Subject: foldable camera quadcopter for next spring

Hello,

We supply own-label gadgets to a large electronics retailer, which reopens our prices every year. For next spring it wants a foldable quadcopter with a camera, for beginners who fly indoors, or outside in calm, dry weather. We expect to sell 200,000 a year. Your price to us should be 11 US dollars with the battery, and the next talks will ask for less.

The retailer's catalogue entry is already fixed: 59 g ready to fly, 43 mm high as it stands, 3.7 V, 12 W in the hover and 0.17 h (ten minutes) in the air on one charge. Folded, it goes into a carry case that they already stock, in a pocket 110 × 85 mm.

The owner's phone should show a live 720p picture, and the owner must be able to aim the camera anywhere from level to at least 50° down. The pilot has to see which end is the front.

Beginners hit things. A bad landing can push 8 N sideways into one of the points it stands on, and nothing may break. A broken blade must be replaceable at home with a small screwdriver. The battery should come out without tools, and charge within three hours from the micro-USB cable we pack. Electrical safety is to EN 62115; in particular, a rotor that is held still must not overheat anything.

As for who makes it, we assume the usual network of this trade: toolrooms, die casters, rubber and plastics moulders, machine, press and wire shops, painters, printers, electronics assemblers and catalogue suppliers.

Please tell us early if any of these figures will not hold.

Regards

The designer's answer:

**Ten minutes on 12 W**

Flight time and mass pull against each other. A 600 mAh cell holds 0.6 × 3.7 = 2.22 Wh and weighs 12.5 g, a fifth of the 59 g allowed. At 12 W, 0.17 h takes 2.04 Wh, so a larger cell is the wrong cure and the rotors must be efficient.

The cheapest drive puts a small rotor straight on each motor. For the same lift, the ideal power rises as the diameter falls. A 45 mm rotor needs 80/45 = 1.8 times the power of an 80 mm one, and would empty this cell in about 0.1 h. I choose 80 mm.

Such a rotor hovers at about 8,150 rpm on 1.7 mN·m. A 7 mm coreless brushed motor gives about 0.5 mN·m per ampere, so driving directly it would draw 3.4 A and lose 3.4² × 0.6 Ω = 7 W in a 2.7 g can. A 4 to 1 reduction brings that to about 1.1 A, friction included, and 0.7 W. Brushless motors would also do it, but the price rules them out.

The hover then adds up as follows. The motor turns at 32,600 rpm and needs about 2.4 V, so four take 4 × 1.1 × 2.4 = 10.6 W. Video and control add about 1.3 W. With the losses on the way from the cell, it gives about 3.4 A, or 12.6 W.

**Two storeys of arms**

Folded at one level, two arms end to end would be at least 2 × 63 = 126 mm long, too much for a 110 mm pocket. So the pairs fold at different heights: the undersides of the front arms lie at 25.3 mm and those of the rear ones at 4.1 mm. The rear hub tops reach 21.8 mm, while the front arms, apart from their legs, stay above 23.5 mm.

That fixes the height: 25.3 + 17.7 to the top of a front hub is 43.0 mm. The front arms carry legs to the ground, and the tail stands on two small feet. The legs sweep across the open rear arms, so the rear pair folds first.

**A motor that lies down**

An upright 16.5 mm can under a 5.1 mm hub takes 21.6 mm before any gear is added. With the can inside the arm's beam, the pod, its gears and the hub take 19.5 mm. The motor therefore lies along the arm, and a nylon pinion of 9 teeth drives an acetal crown gear of 36 teeth, module 0.3.

The crown sits above the pinion with its teeth down. Lift and tooth force both push it against the upper bush. That bush and the motor's pads are in the same arm shell, so one moulding sets the mesh. The shaft is 1.47 mm of hardened, ground 420 steel in two oiled bronze bushes.

**Rotors that give way**

A rigid 80 mm rotor, turned along its folded arm, would stick out 40 mm past the pod's axis. The folded craft would be about 142 mm long. Blades on hinge pins solve that, and they also swing back when they hit something, which spares the small gear teeth. Each swings 95° both ways; spin pulls them straight.

The blades are polypropylene. Two pins of the hub cap pass through their eyes, and two screws hold cap and hub together. The hub is driven by a flat and held by crush ribs, at an estimated 20 N, so it pulls off by hand to reach the screws.

**Holding an arm open, and letting it go**

Each arm turns on a hollow moulded pin, and a screw goes up through the pin into the canopy. The ends of the body's slots are the hard stops. A sprung tongue on the arm cover clicks into a dimple at each end; the open one should hold 35 N·mm or more, the folded one is gentler. The rotor's reaction is at most 3.2 N·mm, so flying does not fold an arm.

Landing is harsher. A front foot pushed forward with 8 N puts 8 × 46 = 370 N·mm on the open stop; the worst direction, square to the line from the pin, gives 8 × 57 = 455. The leg's root has a section modulus of about 12.5 mm³, so 8 N × 25 mm gives 16 MPa, and the taper keeps the stress near that further down. Pushed backward, the arm folds at under 1 N. That is a fuse, but clumsy landings will fold arms, and the leg then swings into the open rear arm and its turning blades. This stays open: the controller must cut the motors at a knock, which isn't in the model yet, and a test must show that the leg and the blades, which coast on, survive.

**Aiming the camera by hand**

A tilt motor would cost money and mass. Instead, the camera turns on two trunnions, each with an O-ring squeezed 20% in its bearing. Keys on the trunnions stop it at level and at 60° down. The 8 mm, 720p module sends its picture down a 24-way ribbon that loops over the camera, so tilting only flexes the loop.

**A battery that charges on its own**

A bare pouch on a flying lead would be lighter, but the owner would pull it out by its wires. I put the cell in a slide-in polypropylene case with a thumb latch. Across its nose stands a small board with the micro-USB socket, a 300 mA charger and the power connector. Guides lead that connector onto a keyed header under the flight board. Four motors at their limit draw 8 A, with the boards 8.4 A; cell and connector are each rated 9 A.

**Boards and leads**

The flight board lies above the battery, the video board in the belly, where the camera's ribbon plugs in. Each motor has its own switch and current shunt. Without a limit, a blocked motor would draw 3.7 / 0.6 = 6.2 A. The controller holds it to 2 A and stops all four after 0.2 s. Below about a third of full throttle, 2 / 6.2, a blocked motor never reaches 2 A and would go on heating with up to 2² × 0.6 = 2.4 W. So the controller also stops all four when a motor draws more than half of its standstill current at that throttle for 0.5 s. A turning motor draws about a quarter, 1.6 of 6.2 A at full throttle; a blocked one that is 80 °C hotter still draws three quarters. This threshold is to be tested on cold and hot motors, down to the lowest throttle.

Motor leads use 1.25 mm plugs. The two nose lamps use 1.5 mm ones, which do not enter a motor's socket. Two motor leads can still be swapped, so a spin test follows assembly. Slack loops at the hinges let the arms fold.

**Making 200,000 a year**

At this volume the plastic pieces are injection moulded. Canopy, chassis, belly and arms are ABS with walls of 0.9 to about 1 mm, for the mass. Most open straight; the canopy needs one slide for its nose and the battery tray two for its side windows. Two hands of arm shell serve four corners, and only the covers differ front to rear. Shafts are headed from wire, then knurled, hardened and ground; the foams are die cut. All 37 screws are one size, 1.4 × 4.

**Assembly and service**

Each arm is built upside down: gear, motor, then cover with four screws. Lamps and flight board go on the chassis, the arms drop onto their pins, the leads are plugged in and six screws hold the canopy. The belly comes as a unit with video board and camera. Its 70 mm lead is plugged in first, then it snaps on and takes one screw. Rotors and battery go on last.

**Check against the brief**

- 59 g: missed. I estimate 67 g with the battery; cell and motors alone are 23 g. With walls already at 0.9 mm I see no cheap way to lose 8 g, so the buyer must say whether the catalogue can show 67 g.
- 43 mm high: met, 43.0 mm.
- 3.7 V: met. 12 W: missed; the sum comes to about 12.6 W. It hangs on the same mass, so I ask the same for 13 W.
- 0.17 h: to be tested; at 12.6 W it leaves 4% of the cell, which sag and ageing can use up. The hover must take less, or the buyer agree to a shorter time.
- Pocket 110 × 85 mm: met, about 95 × 75 mm with the blades laid along the arms.
- Level to 50° down: met, 60°. Live 720p picture: the module gives it; the link is to be tested.
- Front visible: met from ahead and above, by the two nose lamps. From behind and below only the camera and the legs show it, and all in white they would be easy to miss. So the two front covers, legs included, are moulded in orange; this is to be tested with beginners.
- 8 N on landing: met at the tail's feet (8 × 3.1 = 25 N·mm, under 2 MPa). In front to be tested, mainly at the edge of the thin canopy wall that stops the arm, once its stress is worked out, and where a folding leg meets the rear blades.
- Blade change: met, two screws.
- Battery out without tools: met. Charging within three hours: to be tested; 600 / 300 gives two hours plus the tail of the charge.
- EN 62115: not met yet. If a motor's switch fails shut, a held rotor draws 6.2 A, or 23 W, and nothing in the model cuts it; each motor needs a fuse, and then the tests.
- 200,000 a year: not shown. Moulded pieces and catalogue parts suit it, but mould cavities and assembly time must be worked out.
- 11 dollars: not costed. Brushed motors, hand tilt, shared arm shells and one screw size serve it. The sum is due before release, with cuts for the next talks.

Other weak spots: the gears run dry, and the pinion's press fit strains its bore by 5%, or 9% at the limit of its tolerance; the crown's by 7%, or 12%. Both presses must be eased and held to closer tolerances, and the teeth tested for wear. Full throttle lifts only about (10,000 / 8,150)² = 1.5 times the weight, so flight outside in calm air is to be tested.

I hold the release of the model below for the buyer's answer on grams, watts and flight time, and for the changes named above.

design.py (build123d, millimetres) builds the pieces and their assembly, and ends with product, the parts list, where each made piece names the folder of its shop programs. Its other words: bodies: what moves as one, the first standing still; joins: how the copies of a body hold; joints: a tree, each at 0 in the pose drawn; after: joints that move first; holds_by: the pair that keeps a setting, or hand, or load; flexible: thin and springy; stops: copies that meet at the end of a range; couples: gears, screws, belts and cables; followers: pushed along until they touch; cables: drawn only; order: each copy with the way it comes from, and how far; show: about six seconds of the product at work; comes_out: pulls right out; bends: pressed aside as the other moves; limbs: a latch, tab or flap that bends as part of its piece; yearly: how many are made in a year; spec: the ratings, loads, sizes and flows of such a product; drives: what moves each axis; tools: tool points with their payload; balances: it walks, flies, swims or balances; tolerances: datums, sizes and fits that matter, by piece. Part 1 of 3:

FILE: design.py
"""Folding camera quadcopter: four folding arms, four geared rotors with hinged blades, a hand-tilted camera."""
import functools
import math
from bisect import bisect

from build123d import *


# ---------------------------------------------------------------- sizes
WALL, ARM_WALL, KNUCKLE_T, CAM_WALL = 0.9, 1, 1.05, 1.05
DRAFT = 0.7  # degrees
GAP = 0.1
SIDES = (1, -1)

# Thread-forming pan-head screws, 1.4 x 4
SCREW_D, SCREW_L, HEAD_D, HEAD_H = 1.4, 4, 2.7, 1.1
PILOT_D, CLEAR_D, SINK_D, BOSS_D, CUP_D = 1.1, 1.6, 2.9, 3.2, 4.9
GRIP = 1.2  # what a screw passes through before its thread bites
PILOT_DEPTH = SCREW_L - GRIP + 0.6

# Arm folds: pivot x, y, height of the arm's underside; heading open and folded, on the +x side
FRONT, REAR = (20.5, -22.5, 25.3), (18.2, 20.5, 4.1)
FRONT_OPEN, FRONT_SHUT, REAR_OPEN, REAR_SHUT = -26.5, 90, 29, -90
FOLDS = ((FRONT, FRONT_OPEN, FRONT_SHUT, 1), (REAR, REAR_OPEN, REAR_SHUT, -1))  # the last number is the hand
PIN_D, PIN_PLAY, EYE_R = 4.9, 0.1, 3.6  # a snug knuckle: play would let the arm droop and slacken its detent
SPIGOT_D, SPIGOT_H = 2.8, 0.8

# Arm, from its pivot: x along it, z up from its underside
ARM_L, ARM_Y, ARM_W, ARM_H = 52.5, -5, 9.3, 9.2
OUTER, INNER = ARM_Y - ARM_W / 2, ARM_Y + ARM_W / 2
NECK_LOW, NECK_HIGH = 1.6, 7.4
PIN_FOOT, PIN_TOP = NECK_LOW - 0.04, NECK_HIGH + 0.02  # the detent tongue lifts the arm against the upper face
NECK = [(-3, -6.2), (0, -6.2), (9.5, OUTER)]  # the flank that stops the open arm
FLARE = [(8, INNER), (1.7, 3)]  # the flank that stops the folded arm
STEP_ANGLE, STEP_AT, STEP_RUN = -39, 12.2, 1.8
POD_R, POD_H, POD_TOP = 7.4, 8.4, 10.2
LUG_R, LUG_D, LUG_ANGLES = 8.5, 3.9, (0, 137, -137)
LUG_SEAT, LUG_STEP, LUG_TOP = 0.5, 2.9, 6.3  # the boss above a lug is stouter
LUG_H = LUG_SEAT + GRIP
LUG_ROOT_R, BRACE_H = 5.5, 2.8  # each lug runs in to this radius, where a front cover's braces carry its leg
ARM_SCREW_X, ARM_SCREW_SEAT = 22.5, ARM_WALL
POD_SLOT, POD_SLOT_ANGLE = (1.8, 0.7), 77  # lets air out at the rim of a pod
PIN_MARKS, PIN_MARK = ((8.6, -4.6, NECK_LOW), (46.5, ARM_Y, 0)), (1.3, 0.15)  # ejector dimples under an arm
DOME = [(0, -1.8), (1.9, -1.8), (2.3, -1), (3.1, -0.9), (3.7, 0), (0, 0)]  # r, z of the foot under a pod
VENT_X, VENT_PITCH, VENT_Y, VENT = 31, 5.1, 1.9, (2.1, 1.2)
LEG_ANGLE, LEG_ROOT, LEG_TIP = -45, (3.3, 3.9, 1.45), (3.1, 2.6, 1.7)  # from the shaft, outer radius, groove radius
TONGUE_X, TONGUE_Y, TONGUE_TAPER, TONGUE_T, TONGUE_ROOT_T = (-7.2, -4.4), (-3.2, 4.1), 0.5, 1.2, 2.1  # detent tongue
BUMP, BUMP_D, BUMP_H, PRELOAD = (-5.9, 2.9), (1.85, 1), 0.55, 0.18  # flanks at 52 degrees
DIMPLE_D = (BUMP_D[0], 2.5)  # the open arm's dimple holds about 40 N mm; the folded arm's is gentler

# Drive: 716 coreless motor lying in the arm, with the crown gear above its pinion
# Lift and tooth force both press the crown up against its bush, so the shell alone sets the depth of the mesh.
MOTOR_D, MOTOR_L, MOTOR_X, MOTOR_Z, MOTOR_SHAFT_D, MOTOR_SHAFT_L = 7, 16.5, 44.3, 4.6, 1, 4.2
MOTOR_PADS, PAD_W, MOTOR_PINCH = (29, 38.6, 43), 1.2, 0.04  # narrow pads hold the can, so air from the upper vents runs along its four corners to the lower ones and the pod's slot; those at its sides and under it press
MOTOR_ROOM, MOTOR_STOP_Z = 0.3, MOTOR_Z + 2  # room for a long can between its end stops, which end clear of the pinion's teeth
MODULE, PINION_TEETH, CROWN_TEETH, SHIFT, BACKLASH = 0.3, 9, 36, 0.35, (0.04, 0.08)  # backlash: off the pinion's teeth, off the crown's
RATIO = CROWN_TEETH / PINION_TEETH
PINION_X, PINION_L, PINION_ROOT, FLAT = 45.7, 2.6, 1, 0.3  # FLAT: from the motor's axis to the flat that drives the pinion
CROWN_R, CROWN_TIP, CROWN_ROOT = (5.3, 6), 1.18, 1.9  # tip and root lie this far above the motor's axis
CROWN_WEB, CROWN_CHAMFER = (MOTOR_Z + CROWN_ROOT, MOTOR_Z + CROWN_ROOT + 0.8), 0.25  # the chamfer clears the pod's shoulder
BUSH_D, BUSH_BORE, BUSH_L, BUSH_Z = 3, 1.5, 2, (-0.8, 7.5)
BUSH_SEAT_D, END_FLOAT = BUSH_D - 0.04, (0.2, 0.01)  # the crown's hub, with this play under and over it as it runs, keeps both bushes in
PRESS, CROWN_PRESS = 0.05, 0.1  # interference of the pinion and of the crown
PINION_BAND, PRESS_BAND = 0.03, 0.035  # plus or minus, on the pinion's bore and on the drive's other pressed diameters
SHAFT_D, SHAFT_Z, SHAFT_FLAT = 1.47, (-0.5, 15.4), (0.55, 12.6)  # foot and top; the flat that drives the hub: from the axis, from z
KNURL_D, KNURL_Z = 1.6, (1.9, 6.5)  # the crown's seat, between the ground journals

# Rotor, z from the arm's underside
HUB_W, HUB_PIN_X, HUB_PIN_D, HUB_STEM_D, HUB_STOP_Y = 7.1, 5.1, 2.9, 5.4, 3.25
HUB_Z, HUB_FOOT = (12.6, 13.9, 16.3, 17.7), 10.6  # lower plate's two faces, upper plate's two faces; end of the stem
HUB_PLAY, CRUSH, CRUSH_ANGLE, CRUSH_L = 0.04, 0.05, 25, 1.5  # three crush ribs hold the hub with about 20 N, so it pulls off by hand to change a blade
BLADE_Z, BLADE_EYE_D, BLADE_EYE_H, BLADE_T = 15.1, 5.2, 2.1, 0.85
BLADE_EDGES = [(3.4, 1, 1), (11, 0.6, 0.45), (35, 0.6, 0.45)]  # station, share of the thickness left at the leading and trailing edge
BLADE_RUNOUT = 0.1  # the share of the chord over which each edge thins
BLADE_RING = (5.6, 1, 0.6, 0.15)  # a ring under the root: station, outer and inner radius, height
# Blade from its pin: station, leading edge y, trailing edge y, their heights, camber, thickness
BLADE = [(1, 2.2, -2.2, 0, 0, 0, 1.6), (3.4, 2.6, -2.6, 0.1, -0.2, 0, 1.5), (4.8, 4.0, -3.4, 0.5, -1.0, 0.3, 1.2), (6.2, 4.7, -4.3, 0.8, -1.8, 0.4, 1),
         (11, 4.9, -7.1, 1.0, -4.1, 0.6, 0.9), (13, 4.8, -7.0, 1.0, -4.0, 0.6, 0.85), (22, 4.5, -5.9, 1.0, -3.1, 0.5, BLADE_T), (33.8, 4.1, -4.5, 0.9, -2.0, 0.4, BLADE_T),
         (35, 3.6, -3.8, 0.8, -1.7, 0.3, BLADE_T)]
BLADE_STATIONS = (1, 2, 3, 4, 5, 6, 7.5, 9, 10.5, 12, 14, 17, 21, 25, 29, 32, 33.5, 34.3, 35)
ROTOR_ANGLES = {"front right": 40, "front left": -35, "rear right": -26, "rear left": 34}

# Canopy: y, height of the spine, of the valley beside it, of the shoulder, half width at the rim
CANOPY = [(-57, 30.2, 29.4, 27.0, 22.6), (-51, 33.3, 32.4, 30.8, 22.8), (-46.5, 34.8, 34.0, 36.6, 22.9), (-42, 36.0, 35.1, 38.2, 23.2), (-32, 38.3, 37.5, 38.5, 23.6),
          (-22, 39.9, 39.3, 38.6, 24.1), (-17, 40.4, 39.9, 38.8, 22.9), (-9, 40.8, 40.4, 39.0, 16.8), (-3, 40.8, 40.4, 39.2, 14.6), (6, 40.3, 39.9, 39.2, 14.2),
          (15, 39.3, 38.9, 38.5, 13.9), (24, 37.2, 36.8, 36.3, 13.5), (35, 33.2, 32.8, 32.3, 13.1)]
CANOPY_WALLS = (1.01, 1.01, 1.03, 1.12)  # the wall at those four places, as a share of WALL
SPINE, LEAN = 9.4, 2  # half width of the spine; lean of the sides, degrees
RIM, TAIL = 26.4, 32  # top of the chassis deck
DECK = RIM - WALL
NOSE = [(20, -51.2, -48.5), (43, -58.2, -52.0)]  # z, y of the nose's front, y where it meets the eye pods
NOSE_X, POD_FRONT, NOSE_SEAM, BROW_R = (10, 14, 21.2), -48.3, -46.4, 0.8
NOSE_ROOM = [(9.4, -51.9), (13.4, -48), (20.6, -47.2), (24.6, -43)]
KEEL = [(-47.5, 22.3), (-45, 21.8), (-42.6, 21.6), (-40.6, 22.6), (-38.6, 25.6)]  # y, z of the cheeks' lowest line
KEEL_X, KEEL_R = (12.8, 15.8, 18.5, 23.3), 2.6
SEAM = [(-1.3, RIM), (7, 24.8), (10.9, 13.6)]  # y, z where the canopy's rim drops to the rear hinges
HIP = [(13.8, 10), (18.3, 13.1), (22.1, 14.7), (25.2, 15.5), (24.2, 22), (21.3, TAIL)]
HIP_LOW, HIP_TOP = 3.1, ((14, 19.3), (25.2, 15.4))  # underside; x, z of the cap's slope
HIP_SEAM = REAR[2] + PIN_TOP
EYE, EYE_BOSS_D, EYE_D, EYE_PEG_D, EYE_FACE = (17.4, 27.7), 6.7, 5.5, 1.6, -49.4
EYE_T = 1.05
LAMP = [(12.4, -49.8, 0.7), (20.3, -48.7, 2), (21.3, -44.8, 3), (19.3, -42.4, 1.6), (14.6, -45.2, 6)]  # x, y, corner radius
LAMP_SEAT, LAMP_NORMAL = (17.5, -46.4, 34.4), (-0.05, -0.48, 0.88)
LAMP_DOME_R, LAMP_T, LAMP_HOLE, LAMP_HOLE_D = 15, 1.4, (17.8, -45.6), 3
LED_AT, LED_D = (17.5, -37.1, 33.3), 3
NOSE_SCREW = (11, -40)
ROOF_RAIL_Y, NOSE_CORE_TOP = 21, 33
BUTTON_Y, BUTTON_R, BUTTON_ROOT, BUTTON_NECK, SLIT = -11.5, 2.8, -3.5, 1.5, 0.85
RIDGE_Y, RIDGE_W, RIDGE_H = (5, 22), 6.8, 1.1

# Chassis and belly
WAIST, WAIST_FRONT, WAIST_REAR = 13, -31, 10
FLOOR = 13.6  # underside of the battery bay's floor
BAY = FLOOR + WALL
LEAD_WINDOW = (10.6, -28, -20.6)  # half width, y from, y to
RAIL_X, LEDGE_X, SILL = (8.3, 9.4), 10, 13.6  # the battery runs on two rails, then on two ledges; its latch catches behind the sill
SKIRT = [(-29, 8.9), (-20, 12), (6, 13), (WAIST_REAR, 8.8)]  # y, z of the seam with the belly cover
FOOT_X, FOOT_Y = (8.8, 11.7), (17.2, 29)
BELLY_LOW, BELLY_KNEE, BELLY_CHIN, BELLY_SCREW_Y = 2.8, -20.6, 5.1, 12
BELLY_SEAT = BELLY_LOW + 1.6  # seat of the belly screw's head
BILGE_X, BILGE_SLOPE = 11.7, 1.3
FACET = [(10.1, WAIST_FRONT, BELLY_CHIN), (12.2, BELLY_KNEE, 3.4), (WAIST - 0.2, WAIST_FRONT + 1, 9)]  # a clipped front corner
WINDOW_Y, WINDOW_D, WINDOW_T, WINDOW_BOSS_D = -15.5, 4.6, 1.05, (9.9, 6.8)
WINDOW_FACE = BELLY_LOW - 1.2
AERIAL_X = 9.7
LOOP_Y, LOOP_HALF, LOOP_WINDOW = ((-27.8, -25.4), (-3.2, 2.2)), (3.4, 1.7), 2.2  # front and rear tie loop
REAR_LOOP = [(-6, 3), (-3.6, 0.8), (2.8, 0.8), (4, 3)]  # y, z
NOSE_PAD_X, NOSE_PAD_Y, NOSE_PAD_H = 9.4, -42, 0.6
GUSSET_X, GUSSET_Y, GUSSET_Z = (10, 11.2), -38, 19
CATCH_W, CATCH_ROOT, CATCH_Z, BARB, BARB_SLOPE = 5, 12.5, 16, 0.5, 32  # the belly cover's snap: its back slopes by these degrees, so that a firm pull frees it once its screw is out

# Camera, from its tilt axis
TILT_Y, TILT_Z, TILT, TILT_RANGE = -42, 13.6, 15, 60
CAM_W, CAM_H, CAM_R, CAM_FRONT, CAM_BACK = 16.6, 12.4, 3.8, 8, 5
BEZEL, BEZEL_T, BEZEL_SEAT, LENS_RING_D = (13, 8.8, 2.8), 1.1, 0.7 - CAM_FRONT, 7
CHEEK_X, CHEEK_R = (8.5, 12.8), 4.2
CHEEK_SCREW = (sum(CHEEK_X) / 2, -33.4)
JAW = [(TILT_Y, 10.3), (-34.6, 10.3), (WAIST_FRONT, 7.6)]  # y, z of the fork's underside
TRUNNION_D, TRUNNION_PLAY, TRUNNION_END, KEY_R, KEY_W, KEY_END = 4, 0.2, 11.5, 3.1, 1.2, 9.6
RING_BORE, RING_CORD, RING_SEAT_D, RING_SEAT_X = 2.5, 1, 2.6, 10.2  # an O-ring on each trunnion, squeezed 20% in its cheek, holds the tilt
SENSOR, SENSOR_Y = 8, (-3.6, -1)  # camera module
LIP_W, LIP_H = 0.4, 0.5
HOOK_X, HOOK_Z, HOOK_Y, HOOK_BARB = (4.45, 5.5), (0.7, 2.3), -2.2, 0.45  # two hooks snap the back into the case
RIBBON_W, RIBBON_T = 6.8, 0.2
RIBBON_TAIL = (12.5, 4.5, 0.3)  # the standard stiffened tail of 24 ways at 0.5 mm, for a Hirose FH12-24S
RIBBON_LOOP = [(-29, 6.8), (-33.4, 6.8), (-33.4, 24.5), (-51.8, 24.5), (-51.8, 18.8)]  # y, z

# Battery but for its thumb pad
PACK_X, PACK_Y, PACK_Z, PACK_WALL, PACK_PLAY = 11.1, (-16.3, 33.5), (BAY + GAP, 25.5), 0.7, 0.15
LID_T = 0.8
PACK_FLOOR, LID_Z = PACK_Z[0] + PACK_WALL, PACK_Z[1] - LID_T
GUIDE_X, GUIDE_Z = PACK_X + PACK_PLAY, PACK_Z[1] + PACK_PLAY
LID_BARBS, LID_BARB = (-8.5, 10.5, 29.5), (3, 0.45, 0.6)  # y of each pair; length, depth, height
CELL, CELL_Y, CELL_R = (20, 42, 8), 10.3, 2
CELL_Z = LID_Z - CELL[2]
CELL_PAD, CELL_PAD_Y = (14, 20, 2), 4  # foam that keeps the cell against the lid and lets it swell by 0.8
PAD_X, PAD_Y, GRIP_RIBS = 6.4, (23.6, 31.6), (25.4, 27.2, 29)
LATCH_Y, LATCH_T, LATCH_TOP, LATCH_RIB, LATCH_LIFT = (19, 32.2), 1.5, 14.4, 0.45, 6  # the tongue slopes away from the cell, and meets a stop after this many degrees
EAR_X, EAR_H, EAR_PLAY = 7.9, 0.8, 0.4
PLUG, PLUG_Z, PLUG_PITCH, PLUG_KEY = (6.4, 3.6, 4), 22, 2.54, (0.8, 1.4)  # the key stands off centre, at this x, z
HEADER_L, HEADER_GROOVE = 5.2, (1.6, 2.9, 0.5)  # groove: from and to behind the mating face, depth
USB, USB_MOUTH = (5, 7.5, 2.5), (6.9, 1.85)  # micro-USB B receptacle
FRONT_GUIDE_Y, LEAD_IN = (-15.5, -12.5), 30  # degrees
CHANNEL_Y, CHANNEL_X, CHANNEL_TOP = (11.7, 13.3), (12.1, 12.75), 26  # the groove that keeps a rear motor's leads out of the battery's way

# Boards
BOARD_T = 0.8
FLIGHT_Z, FLIGHT_Y, FLIGHT_X, FLIGHT_SCREW = 28.2, (-27, 16), 11.8, (8.8, -18.2)
VIDEO_Z, VIDEO_Y, VIDEO_X, VIDEO_SCREWS = 7.4, (-21, 8), 11, ((-8.9, -10.6), (8.9, -10.6))
VIDEO_EAR = (6.8, -27.4)  # x, y of the ear that carries the link's socket
FLIGHT_REST_Y, VIDEO_REST, EAR_REST = (3, 6), (6, 7.1, 5, 7.5), (6.9, 7.9, -26, -23)
CHARGE_BOARD, CHARGE_Y, CHARGE_LAMP = (20.4, 9.2), PACK_Y[0] + PLUG[1] + BOARD_T, (-6, 3.3)  # it stands across the battery's nose, with its back at this y
CHARGE_Z, CELL_PADS = PACK_FLOOR + CHARGE_BOARD[1] / 2, (1.9, -2.3)
FLIGHT_TOP, VIDEO_TOP = FLIGHT_Z + BOARD_T, VIDEO_Z + BOARD_T
SWITCH, BARO, BARO_H, FOAM, FOAM_R = (4.2, 2.8, 1.9), (-4.6, -1.6), 0.95, (4, 4, 3), 0.6
PLUNGER_D, PLUNGER_Z, SWITCH_TRAVEL, BUTTON_GAP = 1.8, 0.6, 0.25, 0.25
FOAM_SQUEEZE = 0.28
RIBBON_SOCKET, RIBBON_SOCKET_Y, RIBBON_SLOT, RIBBON_DEPTH = (16.1, 5.6, 2), -20.4, 0.7, 3
SOCKET_PITCH, SOCKET_BODY, SOCKET_H = 1.25, (3.2, 3.6), 4.6  # keyed Molex PicoBlade plugs: the socket's depth and height, and the height when mated
WIDE_PITCH, WIDE_BODY, WIDE_H = 1.5, (3.5, 4.5), 5.6  # keyed JST ZH plugs for the lamps: too large to enter a motor's socket, which has no series resistor
MOTOR_SOCKETS, LAMP_SOCKET, LINK_SOCKETS = ((9, -12.6), (9, 7.4)), (9, -23.4), ((3.4, -24.2), (8.9, -24.2))
RADIO_PAD, VIDEO_AERIAL = (-4.6, 14.6), (-3.4, 6.1)
AERIAL_HOLE, AERIAL_HOLE_D, AERIAL_D, SLEEVE = (8.8, 5.2), 0.8, 0.6, (1.5, 2)  # a sleeve on the Wi-Fi aerial, above this hole, takes a pull off its solder joint


# ---------------------------------------------------------------- helpers
def polar(r, degrees, about=(0, 0)):
    return about[0] + r * math.cos(math.radians(degrees)), about[1] + r * math.sin(math.radians(degrees))


def lean(height, degrees=DRAFT):
    return height * math.tan(math.radians(degrees))


def both(half):
    """An outline that is symmetric in x, from its +x half."""
    return [*half, *((-p[0], *p[1:]) for p in reversed(half))]


def outline(points, plane=Plane.XY):
    """A polygon on a plane; a third number rounds that corner."""
    with BuildSketch(plane) as sketch:
        Polygon(*[p[:2] for p in points], align=None)
        for p in points:
            if len(p) > 2:
                fillet(sketch.vertices().sort_by_distance((*p[:2], 0))[0], p[2])
    return sketch.sketch.face()


def rectangle(x0, x1, y0, y1, r=0):
    return [(x, y, r)[:3 if r else 2] for x, y in ((x0, y0), (x1, y0), (x1, y1), (x0, y1))]


def upright(points, root, tip, draft=DRAFT):
    """A plan outline drawn from the height root to the height tip, narrowing by its draft."""
    way = 1 if tip > root else -1
    face = outline([(p[0], way * p[1], *p[2:]) for p in points], Plane((0, 0, root), (1, 0, 0), (0, 0, way)))
    return Solid.extrude_taper(face, (0, 0, tip - root), draft) if draft else Solid.extrude(face, (0, 0, tip - root))


def rib(x0, x1, y0, y1, root, tip, draft=DRAFT):
    return upright(rectangle(x0, x1, y0, y1), root, tip, draft)


def across(points, x0, x1):
    """A side outline (y, z) drawn along x."""
    return Solid.extrude(outline(points, Plane.YZ.offset(x0)), (x1 - x0, 0, 0))


def along(points, y0, y1):
    """A front outline (x, z) drawn along y."""
    return Solid.extrude(outline(points, Plane.XZ.offset(-y0)), (0, y1 - y0, 0))


def bar(x0, x1, z0, z1, root, tip, draft=DRAFT):
    """A rib that is drawn along y."""
    return rib(x0, x1, -z1, -z0, root, tip, draft).rotate(Axis.X, -90)


def ramp(rise):
    """The length of a lead-in."""
    return rise / math.tan(math.radians(LEAD_IN))


def peg(root, tip, d, tip_d=None):
    """A round boss or core pin from root to tip; with draft unless the tip's diameter is given."""
    way = Vector(tip) - Vector(root)
    plane = Plane(root, z_dir=way)
    tip_d = d - 2 * lean(way.length) if tip_d is None else tip_d
    return Solid.make_cylinder(d / 2, way.length, plane) if tip_d == d else Solid.make_cone(d / 2, tip_d / 2, way.length, plane)


def post(at, root, tip, d, tip_d=None):
    return peg((*at[:2], root), (*at[:2], tip), d, tip_d)


def pilot(at, mouth, way=1, grip=GRIP):
    """The hole that a screw forms its thread in, with its lead-in."""
    return [post(at, mouth, mouth + way * (PILOT_DEPTH + GRIP - grip), PILOT_D, PILOT_D), post(at, mouth, mouth + way * 0.2, SCREW_D, PILOT_D)]


def counterbore(at, face, seat):
    """Room for a screw's head from a face to its seat, and the clearance hole beyond."""
    way = 1 if seat > face else -1
    return [post(at, face, seat, SINK_D + 2 * lean(abs(seat - face))), post(at, seat, seat + way * GRIP, CLEAR_D, CLEAR_D)]


def pair(*shapes):
    """Features of the +x side together with their mirror images."""
    return [*shapes, *(s.mirror(Plane.YZ) for s in shapes)]


def flow(rows, at):
    """The row at a station, on curves that pass through the given rows and never overshoot them."""
    k = min(max(bisect([r[0] for r in rows], at) - 1, 0), len(rows) - 2)
    h = rows[k + 1][0] - rows[k][0]
    t = (at - rows[k][0]) / h

    def slope(j, i):
        p, q = ((rows[n + 1][i] - rows[n][i]) / (rows[n + 1][0] - rows[n][0]) for n in (max(j - 1, 0), min(j, len(rows) - 2)))
        return 2 * p * q / (p + q) if p * q > 0 else 0

    return [at, *((1 + 2 * t) * (1 - t) ** 2 * rows[k][i] + t * (1 - t) ** 2 * h * slope(k, i) + t * t * (3 - 2 * t) * rows[k + 1][i] + t * t * (t - 1) * h * slope(k + 1, i)
                  for i in range(1, len(rows[0])))]


def crease(part, edge):
    """Whether two faces meet at an angle along this edge."""
    normals = [f.normal_at(edge @ 0.5) for f in part.faces() if any(edge.is_same(e) for e in f.edges())]
    return len(normals) == 2 and normals[0].dot(normals[1]) < 0.95


def handed(part):
    """The other hand of a piece."""
    with BuildPart() as other:
        add(part)
        mirror(about=Plane.XZ, mode=Mode.REPLACE)
    return other.part


def swung(fold, heading, point):
    """Where a point of the arm's plan lies on the +x side, with the arm at a heading."""
    return polar(fold[3] * point[1], heading + 90, polar(point[0], heading, fold[0]))


def hinge_bore(pivot, face):
    """The screw's way up through a hinge pin."""
    return counterbore(pivot, face, pivot[2] + PIN_TOP - SPIGOT_H - GRIP)


def hinge_slot(fold):
    """The plan of the gap that a knuckle swings in; its two ends are the hard stops."""
    pivot, (x0, y0), (x1, y1) = fold[0], *NECK[1:]
    opened, shut = fold[1] - 0.3 * fold[3], fold[2] + 0.3 * fold[3]
    return [pivot[:2], *(swung(fold, opened, p) for p in (NECK[1], (2 * x1 - x0, 2 * y1 - y0))), polar(30, (opened + shut) / 2 - 30 * fold[3], pivot),
            *(swung(fold, shut, p) for p in ((20, INNER), *FLARE))]


# ---------------------------------------------------------------- canopy
def canopy_section(y, inset):
    _, top, valley, crest, width = flow(CANOPY, y)
    before, after = flow(CANOPY, y - 0.5), flow(CANOPY, y + 0.5)
    top, valley, crest, width = (v - inset * more * math.hypot(1, b - a) for v, a, b, more in zip((top, valley, crest, width), before[1:], after[1:], CANOPY_WALLS))
    spine = min(SPINE, 0.6 * width)
    side = lambda z: (width - lean(z - RIM, LEAN), z)
    corner = min(0.55 * (width - spine), 6.5)
    edge, gully, flank = (spine, top - 0.25), (spine + 1.4, valley), side(crest - corner)
    with BuildSketch(Plane.XZ.offset(-y)) as section:
        with BuildLine():
            ThreePointArc((-edge[0], edge[1]), (0, top), edge)
            for s in SIDES:
                place = lambda *points: [(s * x, z) for x, z in points]
                Bezier(*place(edge, (spine + 0.5, top - 0.28), (spine + 0.8, valley + 0.03), gully))
                Bezier(*place(gully, (gully[0] + 0.3 * (width - gully[0]), valley - 0.1), (width - 0.6 * corner, crest + 0.5), side(crest + 0.1), flank))
                Line(*place(flank, side(10)))
            Line(side(10), (-side(10)[0], 10))
        make_face()
    return section.sketch.face()


def lamp_plane(depth=0):
    return Plane(LAMP_SEAT, z_dir=LAMP_NORMAL).offset(-depth)


def lamp_recess(grow=0, depth=0):
    """The lamp's teardrop, drawn straight up from its sloping seat."""
    plan = outline(LAMP, Plane.XY.offset(30))
    plan = Face(plan.outer_wire().offset_2d(grow)) if grow else plan
    return Solid.extrude(plan, (0, 0, 12)).split(lamp_plane(depth), Keep.TOP)


def lamp_window():
    return post(LAMP_HOLE, 30, 40, LAMP_HOLE_D, LAMP_HOLE_D).split(lamp_plane(WALL + 0.3), Keep.TOP)


@functools.cache
def canopy_skin(inset=0):
    """The canopy's outer body, or with an inset the room under it."""
    first, last, count = CANOPY[0][0], CANOPY[-1][0], 32
    with BuildPart() as skin:
        loft([canopy_section(first + (last - first) * k / (count - 1), inset) for k in range(count)])
        if inset:
            room = [(x, y - (WALL - inset)) for x, y in NOSE_ROOM]
            add(upright(both([*room, (27, room[-1][1]), (27, TAIL - inset)]), 9, 43, 0.6).moved(Location((0, -lean(DECK - 9, 0.6), 0))), mode=Mode.INTERSECT)
        else:
            plans = [outline(both([(NOSE_X[0], front, 3), (NOSE_X[1], back, 3), (NOSE_X[2], POD_FRONT - lean(z - 20, 1), 3), (28, -41), (28, -30)]), Plane.XY.offset(z))
                     for z, front, back in NOSE]
            add(Solid.make_loft([p.outer_wire() for p in plans], ruled=True) + rib(-27, 27, -40, TAIL, 9, 43, 0.6), mode=Mode.INTERSECT)
            fillet([e for e in skin.edges() if e.center().Y < -42 and e.center().Z > 29 and crease(skin.part, e)], BROW_R)
    return skin.part.solid()


def hip_cap(inset=0):
    """The roof over a rear hinge."""
    (x0, z0), (x1, z1) = HIP_TOP
    plan = outline([(11, SEAM[-1][0]), (15, SEAM[-1][0]), *HIP[1:3], (*HIP[3], 1), HIP[4], (*HIP[5], 1), (11, TAIL)], Plane.XY.offset(HIP_SEAM - bool(inset)))
    plan = Face(plan.outer_wire().offset_2d(-inset, kind=Kind.INTERSECTION)) if inset else plan
    slope = Plane((x0, 0, z0), z_dir=(z0 - z1, 0, x1 - x0)).offset(-inset)
    return Solid.extrude_taper(plan, (0, 0, 10), 2).split(slope, Keep.BOTTOM)


def under_canopy():
    """All that lies below the canopy's rim."""
    cheek = [(KEEL_X[0], DECK, 2), (KEEL_X[1], KEEL[0][1], KEEL_R), (KEEL_X[2], KEEL[0][1], KEEL_R), (KEEL_X[3], RIM), (60, RIM), (60, -20)]
    side = [(NOSE_SEAM, -20), (NOSE_SEAM, RIM), *SEAM, (SEAM[-1][0], HIP_SEAM), (70, HIP_SEAM), (70, -20)]
    return [along(both(cheek), -90, NOSE_SEAM), across(side, -60, 60)]


def front_slot():
    return upright(hinge_slot(FOLDS[0]), RIM - 1, FRONT[2] + PIN_TOP, 0.5)


def battery_mouth():
    mouth = rib(-GUIDE_X - 0.2, GUIDE_X + 0.2, TAIL - 3, TAIL + 40, 10, GUIDE_Z)
    return mouth + across([(TAIL - ramp(0.4), GUIDE_Z), (TAIL + ramp(0.4), GUIDE_Z + 0.8), (TAIL + ramp(0.4), GUIDE_Z)], -PACK_X, PACK_X)


def hinge_boss(pivot, root):
    """A screw boss with four ribs, whose ends keep the arm down on its pin."""
    face, (x, y, _) = pivot[2] + PIN_TOP, pivot
    return post(pivot, root, face, BOSS_D + 0.3) + [rib(x - a, x + a, y - b, y + b, root, face, 0.5) for a, b in ((3.2, 0.5), (0.5, 3.2))]


def button_slit():
    with BuildSketch(Plane.XY.offset(38)) as slit:
        for grow, mode in ((SLIT, Mode.ADD), (0, Mode.SUBTRACT)):
            with Locations((0, BUTTON_Y)):
                RectangleRounded(2 * (BUTTON_R + grow), 2 * (BUTTON_R + grow), 2.6 if grow else 2.2, mode=mode)
                Rectangle(2 * (BUTTON_NECK + grow), BUTTON_ROOT - BUTTON_Y, align=(Align.CENTER, Align.MIN), mode=mode)
    return slit.sketch


def ridge(inset=0):
    """The raised rib behind the button, or with an inset its core; it follows the spine."""
    (start, end), half = (RIDGE_Y[0] + 1.6 * inset, RIDGE_Y[1] - 1.6 * inset), RIDGE_W / 2 - 1.1 * inset
    stations = [(start, -0.3, 0.5), (start + 1.5, RIDGE_H, 0), ((start + end) / 2, RIDGE_H + 0.1, 0), (end - 1.5, RIDGE_H + 0.3, 0), (end, -0.3, 0.5)]
    sections = [outline(both([(half + 0.6, top - 0.7 - inset), (half - 0.4 + spread, top + high - 1.05 * inset, 0.3)]), Plane.XZ.offset(-y)).outer_wire()
                for y, high, spread in stations for top in [flow(CANOPY, y)[1]]]
    return Solid.make_loft(sections, ruled=True)


@functools.cache
def make_canopy():
    stem_foot, foam_top = FLIGHT_TOP + SWITCH[2] + BUTTON_GAP, FLIGHT_TOP + BARO_H + FOAM[2] * (1 - FOAM_SQUEEZE)
    with BuildPart() as inside:  # bosses and ribs, grown from the middle of the roof
        add(pair(post(NOSE_SCREW, 38, RIM + GRIP, BOSS_D + 0.2), hinge_boss(FRONT, 40)))
        add(post((0, BUTTON_Y), 42, stem_foot, 2.4))
        add(rib(-0.55, 0.55, ROOF_RAIL_Y, TAIL - 0.5, 39, GUIDE_Z, 0.5))  # a rail that leads the battery on from the mouth
        add(post(BARO, 42, foam_top, 2.6))  # presses the foam onto the barometer
        add(pair(lamp_recess(WALL, WALL)))  # pads under the lamp seats
        add(canopy_skin(WALL / 2), mode=Mode.INTERSECT)
    with BuildPart() as canopy:
        add(canopy_skin())
        add(pair(hip_cap()))
        add(canopy_skin(WALL), mode=Mode.SUBTRACT)
        add(pair(hip_cap(WALL)), mode=Mode.SUBTRACT)
        add(under_canopy(), mode=Mode.SUBTRACT)
        add([*pair(front_slot()), battery_mouth()], mode=Mode.SUBTRACT)
        add(inside.part.solids())
        add(ridge())
        add(ridge(WALL), mode=Mode.SUBTRACT)
        # Hinge bosses: each has a spigot that enters the chassis pin
        add(pair(hinge_boss(REAR, 19) & hip_cap(WALL / 2)))
        for pivot in (FRONT, REAR):
            face = pivot[2] + PIN_TOP
            add(pair(post(pivot, face, face - SPIGOT_H, SPIGOT_D, SPIGOT_D - 0.3)))
            add(pair(*pilot(pivot, face - SPIGOT_H)), mode=Mode.SUBTRACT)
        add(pair(*pilot(NOSE_SCREW, RIM + GRIP), post(NOSE_SCREW, RIM + GRIP, NOSE_CORE_TOP, PILOT_D, PILOT_D)), mode=Mode.SUBTRACT)
        # Eyes and lamps
        eye = lambda y: (EYE[0], y, EYE[1])
        add(pair(peg(eye(POD_FRONT + 0.6), eye(EYE_FACE), EYE_BOSS_D + 0.8, EYE_BOSS_D - 0.3)))
        add(pair(peg(eye(EYE_FACE - 2), eye(EYE_FACE + WALL), EYE_D, EYE_D)), mode=Mode.SUBTRACT)
        add(pair(peg(eye(EYE_FACE + WALL), eye(EYE_FACE), EYE_PEG_D, EYE_PEG_D)))
        add(pair(lamp_recess(), lamp_window()), mode=Mode.SUBTRACT)
        # Power button on its flexure
        extrude(button_slit(), amount=5, mode=Mode.SUBTRACT)
    return canopy.part


@functools.cache
def make_lamp_cover_right():
    with BuildPart() as cover:
        with Locations(lamp_plane(LAMP_DOME_R - LAMP_T).origin - Vector(0.4, 0.3, 0.2)):
            Sphere(LAMP_DOME_R, rotation=(0, 90, 0))
        add(lamp_recess(-0.05), mode=Mode.INTERSECT)
    return cover.part


def make_lamp_cover_left():
    with BuildPart() as cover:
        add(make_lamp_cover_right())
        mirror(about=Plane.YZ, mode=Mode.REPLACE)
    return cover.part


def make_eye():
    with BuildPart() as eye:
        with BuildSketch():
            Circle(EYE_D / 2 - GAP)
            Circle(EYE_PEG_D / 2 + GAP, mode=Mode.SUBTRACT)
        extrude(amount=EYE_T)
        chamfer(eye.edges().group_by(Axis.Z)[-1].sort_by(SortBy.LENGTH)[-1], 0.2)
    return eye.part


# ---------------------------------------------------------------- chassis
def deck_plan():
    """The deck follows the canopy's rim, and lies inside its nose."""
    nose = [(x - 0.05, y + GAP) for x, y in NOSE_ROOM[:3]] + [(NOSE_ROOM[2][0] + 0.6, NOSE_SEAM + 0.05)]
    side = [(flow(CANOPY, y)[4], y) for y in (NOSE_SEAM + 0.05, -42, -37, -32, -27, -22, -19.5, -17, -13, -9, -5.5, SEAM[0][0])]
    with BuildSketch(Plane.XY.offset(DECK)) as plan:
        with BuildLine():
            Polyline(*both([side[0], *nose[::-1]]))
            for s in SIDES:
                Spline(*[(s * x, y) for x, y in side])
            Line(side[-1], (-side[-1][0], side[-1][1]))
        make_face()
    return plan.sketch


def keel(inset=0):
    """The cheek behind an eye."""
    x, top = KEEL_X, RIM - 0.3 + inset
    sections = [outline([(x[0] - 0.7 + 0.5 * inset, top), (x[1] + inset / 2, z + inset, KEEL_R - 1.3 * inset), (x[2] - inset / 2, z + inset, KEEL_R - 1.3 * inset), (x[3] - 0.3 - 0.6 * inset, top)],
                        Plane.XZ.offset(-y - inset * shift)).outer_wire() for (y, z), shift in zip(KEEL, (1.5, 0.5, -0.2, -0.6, -0.7))]
    return Solid.make_loft(sections)


def waist(inset=0, top=RIM):
    """The battery bay's outer body."""
    half, front = WAIST - inset, WAIST_FRONT - 0.2 + inset
    return upright(both([(half - 1.2, front), (half, front + 1.6), (half, WAIST_REAR + 5)]), top, SKIRT[0][1] - 1, 0.6)


def bay(inset=WALL):
    return waist(inset, RIM + 1).split(Plane.XY.offset(FLOOR + inset), Keep.TOP)


def hips(inset=0, top=BAY):
    """The tray that carries the rear hinges."""
    plan = outline([(x, -y, *r) for x, y, *r in both([HIP[0], *HIP[1:3], (*HIP[3], 1), HIP[4], (*HIP[5], 1)])], Plane((0, 0, top), (1, 0, 0), (0, 0, -1)))
    plan = Face(plan.outer_wire().offset_2d(-inset, kind=Kind.INTERSECTION)) if inset else plan
    return Solid.extrude_taper(plan, (0, 0, HIP_LOW + inset - top), DRAFT)


def pad_plan(grow=0, rear=PAD_Y[1]):
    return both([(PAD_X + grow, PAD_Y[0] - grow, 4.6 + grow), (PAD_X + grow, rear)])


def detent_track(fold):
    """An arc that the tongue's bump rides on, with a dimple at each end of the fold."""
    pivot, opened, shut, hand = fold
    face, r = pivot[2] + PIN_FOOT, math.hypot(*BUMP)
    a0, a1 = sorted(h + hand * math.degrees(math.atan2(BUMP[1], BUMP[0])) for h in (opened, shut))
    seat = pivot[2] + NECK_LOW + PRELOAD
    root = RIM - 0.1 if hand > 0 else HIP_LOW + WALL - 0.1
    section = Plane(pivot[:2], (*polar(1, a0 - 18), 0), (*polar(1, a0 - 108), 0))
    with BuildPart() as track:
        revolve(outline(rectangle(r - 0.7, r + 0.7, root, face), section), Axis(pivot, (0, 0, 1)), a1 - a0 + 36)
        add([post(swung(fold, h, BUMP), seat, seat - BUMP_H, mouth, BUMP_D[1]) for h, mouth in zip((opened, shut), DIMPLE_D)], mode=Mode.SUBTRACT)
    return track.part.solid()


@functools.cache
def make_chassis():
    hip_floor = HIP_LOW + WALL
    with BuildPart() as chassis:
        # Deck with the cheeks, the pad under the nose and two gussets
        add(pair(keel()))
        extrude(deck_plan(), amount=6, both=True, mode=Mode.INTERSECT)
        extrude(deck_plan(), amount=WALL)
        add(pair(keel(WALL)), mode=Mode.SUBTRACT)
        add(rib(-NOSE_PAD_X, NOSE_PAD_X, NOSE_PAD_Y, WAIST_FRONT, DECK, DECK - NOSE_PAD_H, 10))
        add(rib(1 - NOSE_PAD_X, NOSE_PAD_X - 1, NOSE_PAD_Y + 1, WAIST_FRONT - 0.4, RIM, RIM - NOSE_PAD_H, 10), mode=Mode.SUBTRACT)
        add(pair(across([(GUSSET_Y, DECK), (WAIST_FRONT + 0.2, DECK), (WAIST_FRONT + 0.2, GUSSET_Z)], *GUSSET_X) & rib(*GUSSET_X, GUSSET_Y - 2, WAIST_FRONT + 2, DECK, GUSSET_Z - 1)))
        # Waist: the battery bay, with skirts that meet the belly cover
        with BuildPart() as tub:
            add(waist())
            add(across([(-40, FLOOR), (SKIRT[0][0], FLOOR), *SKIRT, (20, SKIRT[-1][1]), (20, 0), (-40, 0)], -20, 20), mode=Mode.SUBTRACT)
            add(rib(-WAIST + WALL + 0.15, WAIST - WALL - 0.15, -40, WAIST_REAR + 0.1, 7, FLOOR), mode=Mode.SUBTRACT)
            ledge = [*SEAM, (SEAM[-1][0], HIP_SEAM - 1), (WAIST_REAR, HIP_SEAM - 1), (SEAM[-1][0] - 1.3, FLOOR), (SEAM[1][0] - 0.8, SEAM[1][1] - 0.8), (SEAM[0][0], DECK)]
            add(pair(along([(WAIST - 0.5, RIM), (flow(CANOPY, 3)[4], RIM), (flow(CANOPY, 3)[4] - 0.15, 9), (WAIST - 0.5, 9)], -5, 15) & across(ledge, 0, 20)))
            add(under_canopy()[1], mode=Mode.INTERSECT)
            add(rib(-20, 20, SEAM[-1][0], 30, 0, 30, 0), mode=Mode.SUBTRACT)
        with BuildPart() as rear:
            add(hips())
            add([hips(WALL, BAY + 1), rib(-30, 30, 0, 20, HIP_SEAM, 20, 0)], mode=Mode.SUBTRACT)
            add(pair(rib(GUIDE_X + 0.05, 30, 0, 40, HIP_SEAM, 20, 0), upright(hinge_slot(FOLDS[1]), HIP_SEAM + 1, REAR[2] + PIN_FOOT, 0.5)), mode=Mode.SUBTRACT)
        add([*tub.part.solids(), *rear.part.solids()])
        add([bay(), *bay_windows()], mode=Mode.SUBTRACT)
        # The battery's rails and guides, and the notch and sill for its latch
        edge = SEAM[-1][0]
        add(pair(across([(edge - ramp(0.45), BAY), (edge, BAY), (edge, BAY - 0.45)], RAIL_X[0], GUIDE_X)), mode=Mode.SUBTRACT)
        add(pair(rib(*RAIL_X, WAIST_REAR + 0.15, TAIL - 0.4, hip_floor - 0.1, BAY, 0.55), wire_channel(), front_guide()))
        add(pair(guide_window()), mode=Mode.SUBTRACT)
        add([upright(pad_plan(0.3, TAIL + 3), BAY + 1, 2), rib(-RAIL_X[0], RAIL_X[0], TAIL - 2, TAIL + 1, SILL, BAY + 1, 0),
             across([(TAIL - ramp(0.3), BAY), (TAIL, BAY), (TAIL, BAY - 0.3)], -WAIST, WAIST)], mode=Mode.SUBTRACT)
        add(pair(across([(FOOT_Y[0], HIP_LOW + 0.1), (FOOT_Y[0] + 1, 0), (FOOT_Y[1] - 1.3, 0), (FOOT_Y[1], HIP_LOW + 0.1)], *FOOT_X) & rib(*FOOT_X, 10, 35, HIP_LOW + 0.1, -1, 3)))
        add(pair(rib(FOOT_X[0] + 0.95, FOOT_X[1] - 0.95, FOOT_Y[0] + 2, FOOT_Y[1] - 2.4, hip_floor, 1.1, 1)), mode=Mode.SUBTRACT)
        # Hinge pins, hollow for the screws
        for fold, root, face in zip(FOLDS, (RIM, hip_floor), (DECK, HIP_LOW)):
            pivot = fold[0]
            low, high = pivot[2] + PIN_FOOT, pivot[2] + PIN_TOP
            add(pair(post(pivot, root - 0.1, low, 2 * EYE_R - 0.4), post(pivot, low, high - 0.3, PIN_D), post(pivot, high - 0.3, high, PIN_D - 0.15, PIN_D - 0.6), detent_track(fold)))
            add(pair(*hinge_bore(pivot, face), post(pivot, high, high - SPIGOT_H, SPIGOT_D + 0.1, SPIGOT_D - 0.2)), mode=Mode.SUBTRACT)
        # Nose screws, and cradles for the lamps
        add(pair(post(NOSE_SCREW, DECK, RIM + GRIP, CUP_D), rib(LED_AT[0] - 2.7, LED_AT[0] + 2.7, LED_AT[1] - 2.2, LED_AT[1] - 1, RIM - 0.5, LED_AT[2] + 1.2)))
        (x, y, z), r = LED_AT, LED_D / 2 - 0.03
        cradle = along([(x - r, z + 3), (x - r, z - LED_D / 2, r - 0.01), (x + r, z - LED_D / 2, r - 0.01), (x + r, z + 3)], y - 4, y + 1)
        add(pair(*counterbore(NOSE_SCREW, DECK - 2, RIM), cradle), mode=Mode.SUBTRACT)
        # Belly cover's screw boss and catch
        belly_screw, seat = (0, BELLY_SCREW_Y), BELLY_SEAT + GRIP
        add([post(belly_screw, hip_floor - 0.1, seat + WALL, CUP_D + 2) & rib(-5, 5, WAIST_REAR + 0.3, 20, 0, 10, 0), post(belly_screw, seat, seat + PILOT_DEPTH + WALL, BOSS_D)])
        add([post(belly_screw, 2, seat, CUP_D + 0.2), rib(-1.9, 1.9, 8, BELLY_SCREW_Y, 2, seat), *pilot(belly_screw, seat)], mode=Mode.SUBTRACT)
        add(rib(-CATCH_W / 2 - 0.4, CATCH_W / 2 + 0.4, WAIST_FRONT + 1, WAIST_FRONT + 2.1, BAY - 0.1, CATCH_Z))
        add(catch_window(), mode=Mode.SUBTRACT)
        # Flight board's posts, and two pillars that stop the battery and take the push and pull on its header
        add(pair(post(FLIGHT_SCREW, BAY - 0.1, FLIGHT_Z, BOSS_D + 0.2), rib(WAIST - WALL, WAIST + 0.1, *FLIGHT_REST_Y, SEAM[1][1], FLIGHT_Z)))
        add(pair(*pilot(FLIGHT_SCREW, FLIGHT_Z, -1, BOARD_T), post(FLIGHT_SCREW, FLOOR, FLIGHT_Z - PILOT_DEPTH - 2, 1.4, 1.15)), mode=Mode.SUBTRACT)
        x, y, (start, end, depth) = PLUG[0] / 2 + 0.05, PACK_Y[0], HEADER_GROOVE
        pillar = [(x, y), (x, y - start), (x - depth, y - start), (x - depth, y - end), (x, y - end), (x, y - 4), (x + 1.05, y - 4), (x + 1.05, y)]
        add(pair(upright(pillar, BAY - 0.1, PLUG_Z + 0.5, 0.55)))
    return chassis.part


def bay_windows():
    """The bay's floor is open between its ledges, and ahead of the header for the video lead."""
    half, front, rear = LEAD_WINDOW
    between = [(LEDGE_X, PACK_Y[0] + 0.05), (LEDGE_X, 6), (RAIL_X[0], 9), (RAIL_X[0], WAIST_REAR + 2)]
    return [upright(both(between), FLOOR - GAP, BAY + GAP, 0), upright(rectangle(-half, half, front, rear, 1), FLOOR - GAP, BAY + GAP, 0),
            rib(-RAIL_X[0], RAIL_X[0], WAIST_REAR - 1, WAIST_REAR + 1.3, BAY, BELLY_SEAT + GRIP + WALL + GAP)]


def wire_channel():
    """Guides the battery's side, and holds a rear motor's leads in a groove behind it."""
    (y0, y1), (x0, x1) = CHANNEL_Y, CHANNEL_X
    front, rear = WAIST_REAR + 0.4, y1 + 0.7
    plan = [(GUIDE_X + 0.6, front), (x1, front), (x1, y0), (x0, y0), (x0, y1), (x1, y1), (x1, rear), (x0, rear + ramp(0.5)), (GUIDE_X + 0.5, rear + ramp(0.5)), (GUIDE_X, rear), (GUIDE_X, front + 0.6)]
    return upright(plan, CHANNEL_TOP, HIP_LOW + WALL - 0.1, -0.55)


def front_guide():
    """Leads the battery's nose onto the header, from the side and from above."""
    (y0, y1), wall = FRONT_GUIDE_Y, WAIST - 0.55
    side = upright([(LEDGE_X, y0), (wall, y0), (wall, y1 + ramp(1)), (GUIDE_X + 1, y1 + ramp(1)), (GUIDE_X, y1), (LEDGE_X, y1)], BAY - 0.1, RIM, 0.55)
    hood = across([(y0 + 0.1, GUIDE_Z), (y1 - ramp(1.2), GUIDE_Z), (y1 - 0.1, GUIDE_Z + 1.2), (y1 - 0.1, GUIDE_Z + 1.7), (y0 + 0.1, GUIDE_Z + 1.7)], LEDGE_X + 0.1, wall - 0.1)
    return side + hood


def guide_window():
    """The room under a front guide's hood, which is open through the floor."""
    y0, y1 = FRONT_GUIDE_Y
    roof = [(y0 - 1, FLOOR - 1), (y0 - 1, GUIDE_Z), (y1 - ramp(1.2), GUIDE_Z), (y1 + ramp(0.1), GUIDE_Z + 1.3), (y1 + 1, GUIDE_Z + 1.3), (y1 + 1, FLOOR - 1)]
    return rib(LEDGE_X - 0.3, GUIDE_X + 0.12, y0 - 0.2, y1 + 0.25, FLOOR - GAP, RIM + 1, 0.55) & across(roof, 0, WAIST)


def catch_window():
    return rib(-CATCH_W / 2 - 0.4, CATCH_W / 2 + 0.4, WAIST_FRONT - 2, WAIST_FRONT + 1.05, FLOOR - 1, CATCH_Z + 2)

# ---------------------------------------------------------------- belly and camera
def belly_skin(inset=0):
    """The belly cover's outer body: a tub with a raked chin, bevelled bilges and clipped front corners."""
    half, top = WAIST - 0.2, FLOOR + bool(inset)
    corner, knee, side = map(Vector, FACET)
    facet = Plane(corner, z_dir=(knee - corner).cross(side - corner))
    bilge = Plane((BILGE_X, 0, BELLY_LOW), z_dir=(BILGE_SLOPE, 0, -1))
    with BuildPart() as skin:
        add(rib(-half + inset, half - inset, WAIST_FRONT + inset, WAIST_REAR - 0.05 - inset, top, BELLY_LOW + inset, 0.6))
        split(bisect_by=Plane((0, BELLY_KNEE, BELLY_LOW), z_dir=(0, BELLY_LOW - BELLY_CHIN, WAIST_FRONT - BELLY_KNEE)).offset(-inset), keep=Keep.BOTTOM)
        for plane in (facet, bilge):
            for s in SIDES:
                flip = lambda v: (s * v.X, v.Y, v.Z)
                split(bisect_by=Plane(flip(plane.origin), z_dir=flip(plane.z_dir)).offset(-inset), keep=Keep.BOTTOM)
    return skin.part.solid()


def above_belly():
    seam = [(SKIRT[0][0] - 0.05, SKIRT[0][1]), *SKIRT[1:], (40, SKIRT[-1][1])]
    return across([(-70, FLOOR), (seam[0][0], FLOOR), *((y, z - 0.05) for y, z in seam), (40, 50), (-70, 50)], -50, 50)


def on_tilt_axis(x0, x1, d):
    return peg((x0, TILT_Y, TILT_Z), (x1, TILT_Y, TILT_Z), d, d)


def bearing(way):
    """The bore of the +x trunnion and its friction ring, and the sector that its key swings in."""
    centre, swing = (TILT_Y, TILT_Z), TILT_RANGE if way > 0 else 0
    start, end = polar(KEY_W / 2, -90, centre), polar(KEY_W / 2, swing + 90, centre)
    sector = [start, polar(5, 0, start), polar(6, swing / 2, centre), polar(5, swing, end), end]
    return [on_tilt_axis(CHEEK_X[0] - 1, TRUNNION_END + 0.2, TRUNNION_D + TRUNNION_PLAY), across(sector, CHEEK_X[0] - 1, KEY_END + 0.2) & on_tilt_axis(0, 12, 2 * KEY_R + 0.4)]


def cheek_pocket(way):
    return rib(CHEEK_X[0] + 1.15, CHEEK_X[1] - 1.15, TILT_Y + 3.2, CHEEK_SCREW[1] - 2.7, TILT_Z, TILT_Z + way * 2.2 + 0.8 * (way > 0))


def cheek(way):
    """The upper (1) or lower (-1) half of the fork's +x cheek."""
    rear = WAIST_FRONT - 0.3 if way > 0 else WAIST_FRONT + 0.6
    side = [(TILT_Y, TILT_Z), (TILT_Y, TILT_Z + CHEEK_R), (rear - 0.1, TILT_Z + CHEEK_R), (rear, TILT_Z)] if way > 0 else [
        (TILT_Y, TILT_Z), *JAW, (rear, JAW[-1][1]), (rear, TILT_Z)]
    with BuildPart() as half:
        add([across(side, *CHEEK_X), on_tilt_axis(*CHEEK_X, 2 * CHEEK_R)])
        add(rib(*CHEEK_X, -50, -25, TILT_Z, TILT_Z + way * 7), mode=Mode.INTERSECT)
        add([*bearing(way), cheek_pocket(way)], mode=Mode.SUBTRACT)
    return half.part.solid()


def ribbon_slot():
    return rib(-RIBBON_W / 2 - 0.4, RIBBON_W / 2 + 0.4, WAIST_FRONT - 1, WAIST_FRONT + 1.7, 3, JAW[-1][1])


def belly_windows():
    """The windows over the two tie loops, and the slits beside the snap tab."""
    (y0, y1), (y2, y3) = LOOP_Y
    return [rib(-LOOP_WINDOW, LOOP_WINDOW, y0 - 0.4, y1 + 0.4, 7, 2), rib(-LOOP_WINDOW, LOOP_WINDOW, y2, y3, 7, 1.8),
            *pair(rib(CATCH_W / 2, CATCH_W / 2 + 1.2, WAIST_FRONT - 1, WAIST_FRONT + 2, FLOOR + 1, CATCH_ROOT, 0.5))]


@functools.cache
def make_belly_cover():
    screw, seat = (0, BELLY_SCREW_Y), BELLY_SEAT
    with BuildPart() as belly:
        add(belly_skin())
        add(post((0, WINDOW_Y), BELLY_LOW + GAP, WINDOW_FACE, *WINDOW_BOSS_D))
        add([rib(-LOOP_HALF[0], LOOP_HALF[0], *LOOP_Y[0], 5, 1, 1), across(REAR_LOOP, -LOOP_HALF[1], LOOP_HALF[1])])
        add(belly_skin(WALL), mode=Mode.SUBTRACT)
        add(above_belly(), mode=Mode.SUBTRACT)
        add(pair(cheek(-1)))
        add(pair(*pilot(CHEEK_SCREW, TILT_Z, -1)), mode=Mode.SUBTRACT)
        add([post((0, WINDOW_Y), WINDOW_FACE, WINDOW_FACE + WINDOW_T, WINDOW_D, WINDOW_D), post((0, WINDOW_Y), 5, WINDOW_FACE + 0.2, WINDOW_D - 1.2)], mode=Mode.SUBTRACT)
        # Snap tab in the front wall
        face = WAIST_FRONT + WALL
        tip, heel = face + GAP + BARB, CATCH_Z - lean(GAP, BARB_SLOPE)
        add(across([(WAIST_FRONT, FLOOR), (WAIST_FRONT, CATCH_Z + 1.7), (face - 0.2, CATCH_Z + 1.7), (tip, CATCH_Z + 0.7), (tip, heel + lean(GAP + BARB, BARB_SLOPE)), (face, heel), (face, FLOOR)], -CATCH_W / 2, CATCH_W / 2))
        add([ribbon_slot(), *belly_windows()], mode=Mode.SUBTRACT)
        # Screw lug and aerial notch
        add([post(screw, seat + GRIP, BELLY_LOW, CUP_D), rib(-1.75, 1.75, WAIST_REAR - 0.5, BELLY_SCREW_Y, seat + GRIP, BELLY_LOW)])
        add([*counterbore(screw, BELLY_LOW, seat), rib(AERIAL_X - 1.1, AERIAL_X + 1.1, WAIST_REAR - 1.6, WAIST_REAR + 1, 10, 2)], mode=Mode.SUBTRACT)
        for at in VIDEO_SCREWS:
            add(post(at, BELLY_LOW + 0.5, VIDEO_Z, BOSS_D))
            add(pilot(at, VIDEO_Z, -1, BOARD_T), mode=Mode.SUBTRACT)
        add([*pair(rib(*VIDEO_REST, BELLY_LOW + 0.5, VIDEO_Z)), rib(*EAR_REST, BELLY_LOW, VIDEO_Z) & belly_skin(WALL / 2)])
    return belly.part


def make_camera_mount():
    with BuildPart() as mount:
        add(pair(cheek(1)))
        add(rib(-CHEEK_X[0] - 0.5, CHEEK_X[0] + 0.5, WAIST_FRONT - 1.8, WAIST_FRONT - 0.7, TILT_Z, TILT_Z + CHEEK_R))  # cross bar
        add(pair(*counterbore(CHEEK_SCREW, TILT_Z + CHEEK_R, TILT_Z + GRIP)), mode=Mode.SUBTRACT)
    return mount.part


def make_belly_window():
    with BuildPart() as window:
        with BuildSketch():
            Circle(WINDOW_D / 2 - GAP)
        extrude(amount=WINDOW_T)
        chamfer(window.edges().group_by(Axis.Z)[-1], 0.15)
    return window.part


def camera_block(inset, y0, y1, w=CAM_W, h=CAM_H, r=CAM_R, draft=1.5):
    """A rounded oblong drawn from y0 to y1 along the camera's axis."""
    face = outline(rectangle(-w / 2 + inset, w / 2 - inset, -h / 2 + inset, h / 2 - inset, r - inset), Plane((0, y0, 0), (1, 0, 0), (0, y1 - y0, 0)))
    return Solid.extrude_taper(face, (0, y1 - y0, 0), draft) if draft else Solid.extrude(face, (0, y1 - y0, 0))


def trunnions(way):
    """Each half of the camera carries half of both trunnions."""
    journal = peg((CAM_W / 2 - 0.5, 0, 0), (RING_SEAT_X, 0, 0), TRUNNION_D, TRUNNION_D)
    return pair((journal + peg((RING_SEAT_X, 0, 0), (TRUNNION_END, 0, 0), RING_SEAT_D, RING_SEAT_D)) & rib(0, 20, 0, way * 5, -5, 5, 0))


def make_friction_ring():
    with BuildPart() as ring:
        Torus((RING_BORE + RING_CORD) / 2, RING_CORD / 2)
    return ring.part


def opposed(*shapes):
    """Features of the camera together with their copies half a turn about the lens."""
    return [*shapes, *(s.rotate(Axis.Y, 180) for s in shapes)]


def hook_windows(face, catch):
    """Open the snaps' catching faces to the front, under the bezel, or to the back."""
    x = HOOK_X[1] - 0.05
    return opposed(bar(x, x + 1, HOOK_Z[0] - 0.1, HOOK_Z[1] + 0.1, catch, face, -DRAFT))


def make_camera_case():
    seat = BEZEL_SEAT
    with BuildPart() as case:
        add(camera_block(0, 0, -CAM_FRONT))
        fillet(case.edges().group_by(Axis.Y)[0], 0.7)
        add(trunnions(-1))
        add([camera_block(CAM_WALL, 0, seat + CAM_WALL), camera_block(0, -CAM_FRONT, seat, BEZEL[0] + 0.4, BEZEL[1] + 0.4, BEZEL[2] + 0.2, 0)], mode=Mode.SUBTRACT)
        add(camera_block(CAM_WALL - LIP_W - 0.05, 0, -LIP_H - GAP, draft=0), mode=Mode.SUBTRACT)
        # Stepped ribs that hold the camera module
        for turn in range(4):
            reach = (CAM_W, CAM_H)[turn % 2] / 2 - 0.6
            add(upright([(3.7, seat + 0.5), (reach, seat + 0.5), (reach, SENSOR_Y[1] - 0.6), (SENSOR / 2 + 0.03, SENSOR_Y[1] - 0.6), (SENSOR / 2 + 0.03, SENSOR_Y[0]), (3.75, SENSOR_Y[0])], -0.6, 0.6, 0)
                .rotate(Axis.Y, 90 * turn))
        add(peg((0, -CAM_FRONT, 0), (0, seat + CAM_WALL, 0), LENS_RING_D - 1.4, LENS_RING_D - 1.4), mode=Mode.SUBTRACT)
        # Ledges for the back's hooks
        add(opposed(bar(HOOK_X[1], CAM_W / 2 - 0.6, HOOK_Z[0] - 0.15, HOOK_Z[1] + 0.15, seat + 0.5, HOOK_Y + 1)))
        add(hook_windows(-CAM_FRONT, HOOK_Y + 0.03), mode=Mode.SUBTRACT)
    return case.part


def ribbon_notch():
    return rib(-RIBBON_W / 2 - 0.3, RIBBON_W / 2 + 0.3, -3, 1, 0, CAM_H, 0)


def camera_room(inset=CAM_WALL):
    with BuildPart() as room:
        add(camera_block(inset, 0, CAM_BACK - inset))
        fillet(room.edges().group_by(Axis.Y)[-1], 2 - inset)
    return room.part.solid()


def make_camera_back():
    with BuildPart() as back:
        add(camera_block(0, 0, CAM_BACK))
        fillet(back.edges().group_by(Axis.Y)[-1], 2)
        add(trunnions(1))
        add(pair(across(rectangle(1, KEY_R, -KEY_W / 2, KEY_W / 2), CAM_W / 2 - 0.5, KEY_END) & peg((0, 0, 0), (12, 0, 0), 2 * KEY_R, 2 * KEY_R)))  # tilt stops
        add(camera_block(CAM_WALL - LIP_W, 0, -LIP_H, draft=0))  # a lip that locates it in the case
        add([camera_room(), camera_block(CAM_WALL, 0, -1, draft=0), ribbon_notch()], mode=Mode.SUBTRACT)
        # A peg that holds the camera module in its ribs
        add(peg((0, CAM_BACK - 0.5, -1.5), (0, SENSOR_Y[1], -1.5), 1.8))
        # Two snap hooks
        (x0, x1), tip = HOOK_X, HOOK_X[1] + HOOK_BARB
        side = [(x0 - 1, CAM_BACK), (x0 - 1, HOOK_Y - 1.2), (x1 - 0.15, HOOK_Y - 1.2), (tip, HOOK_Y - 0.2), (tip, CAM_BACK)]
        add(opposed(bar(x0 - GAP, tip + GAP, *HOOK_Z, CAM_BACK - 0.5, HOOK_Y - 1.2) & upright(side, 0, CAM_H, 0)))
        add(hook_windows(CAM_BACK + 1, HOOK_Y), mode=Mode.SUBTRACT)
    return back.part
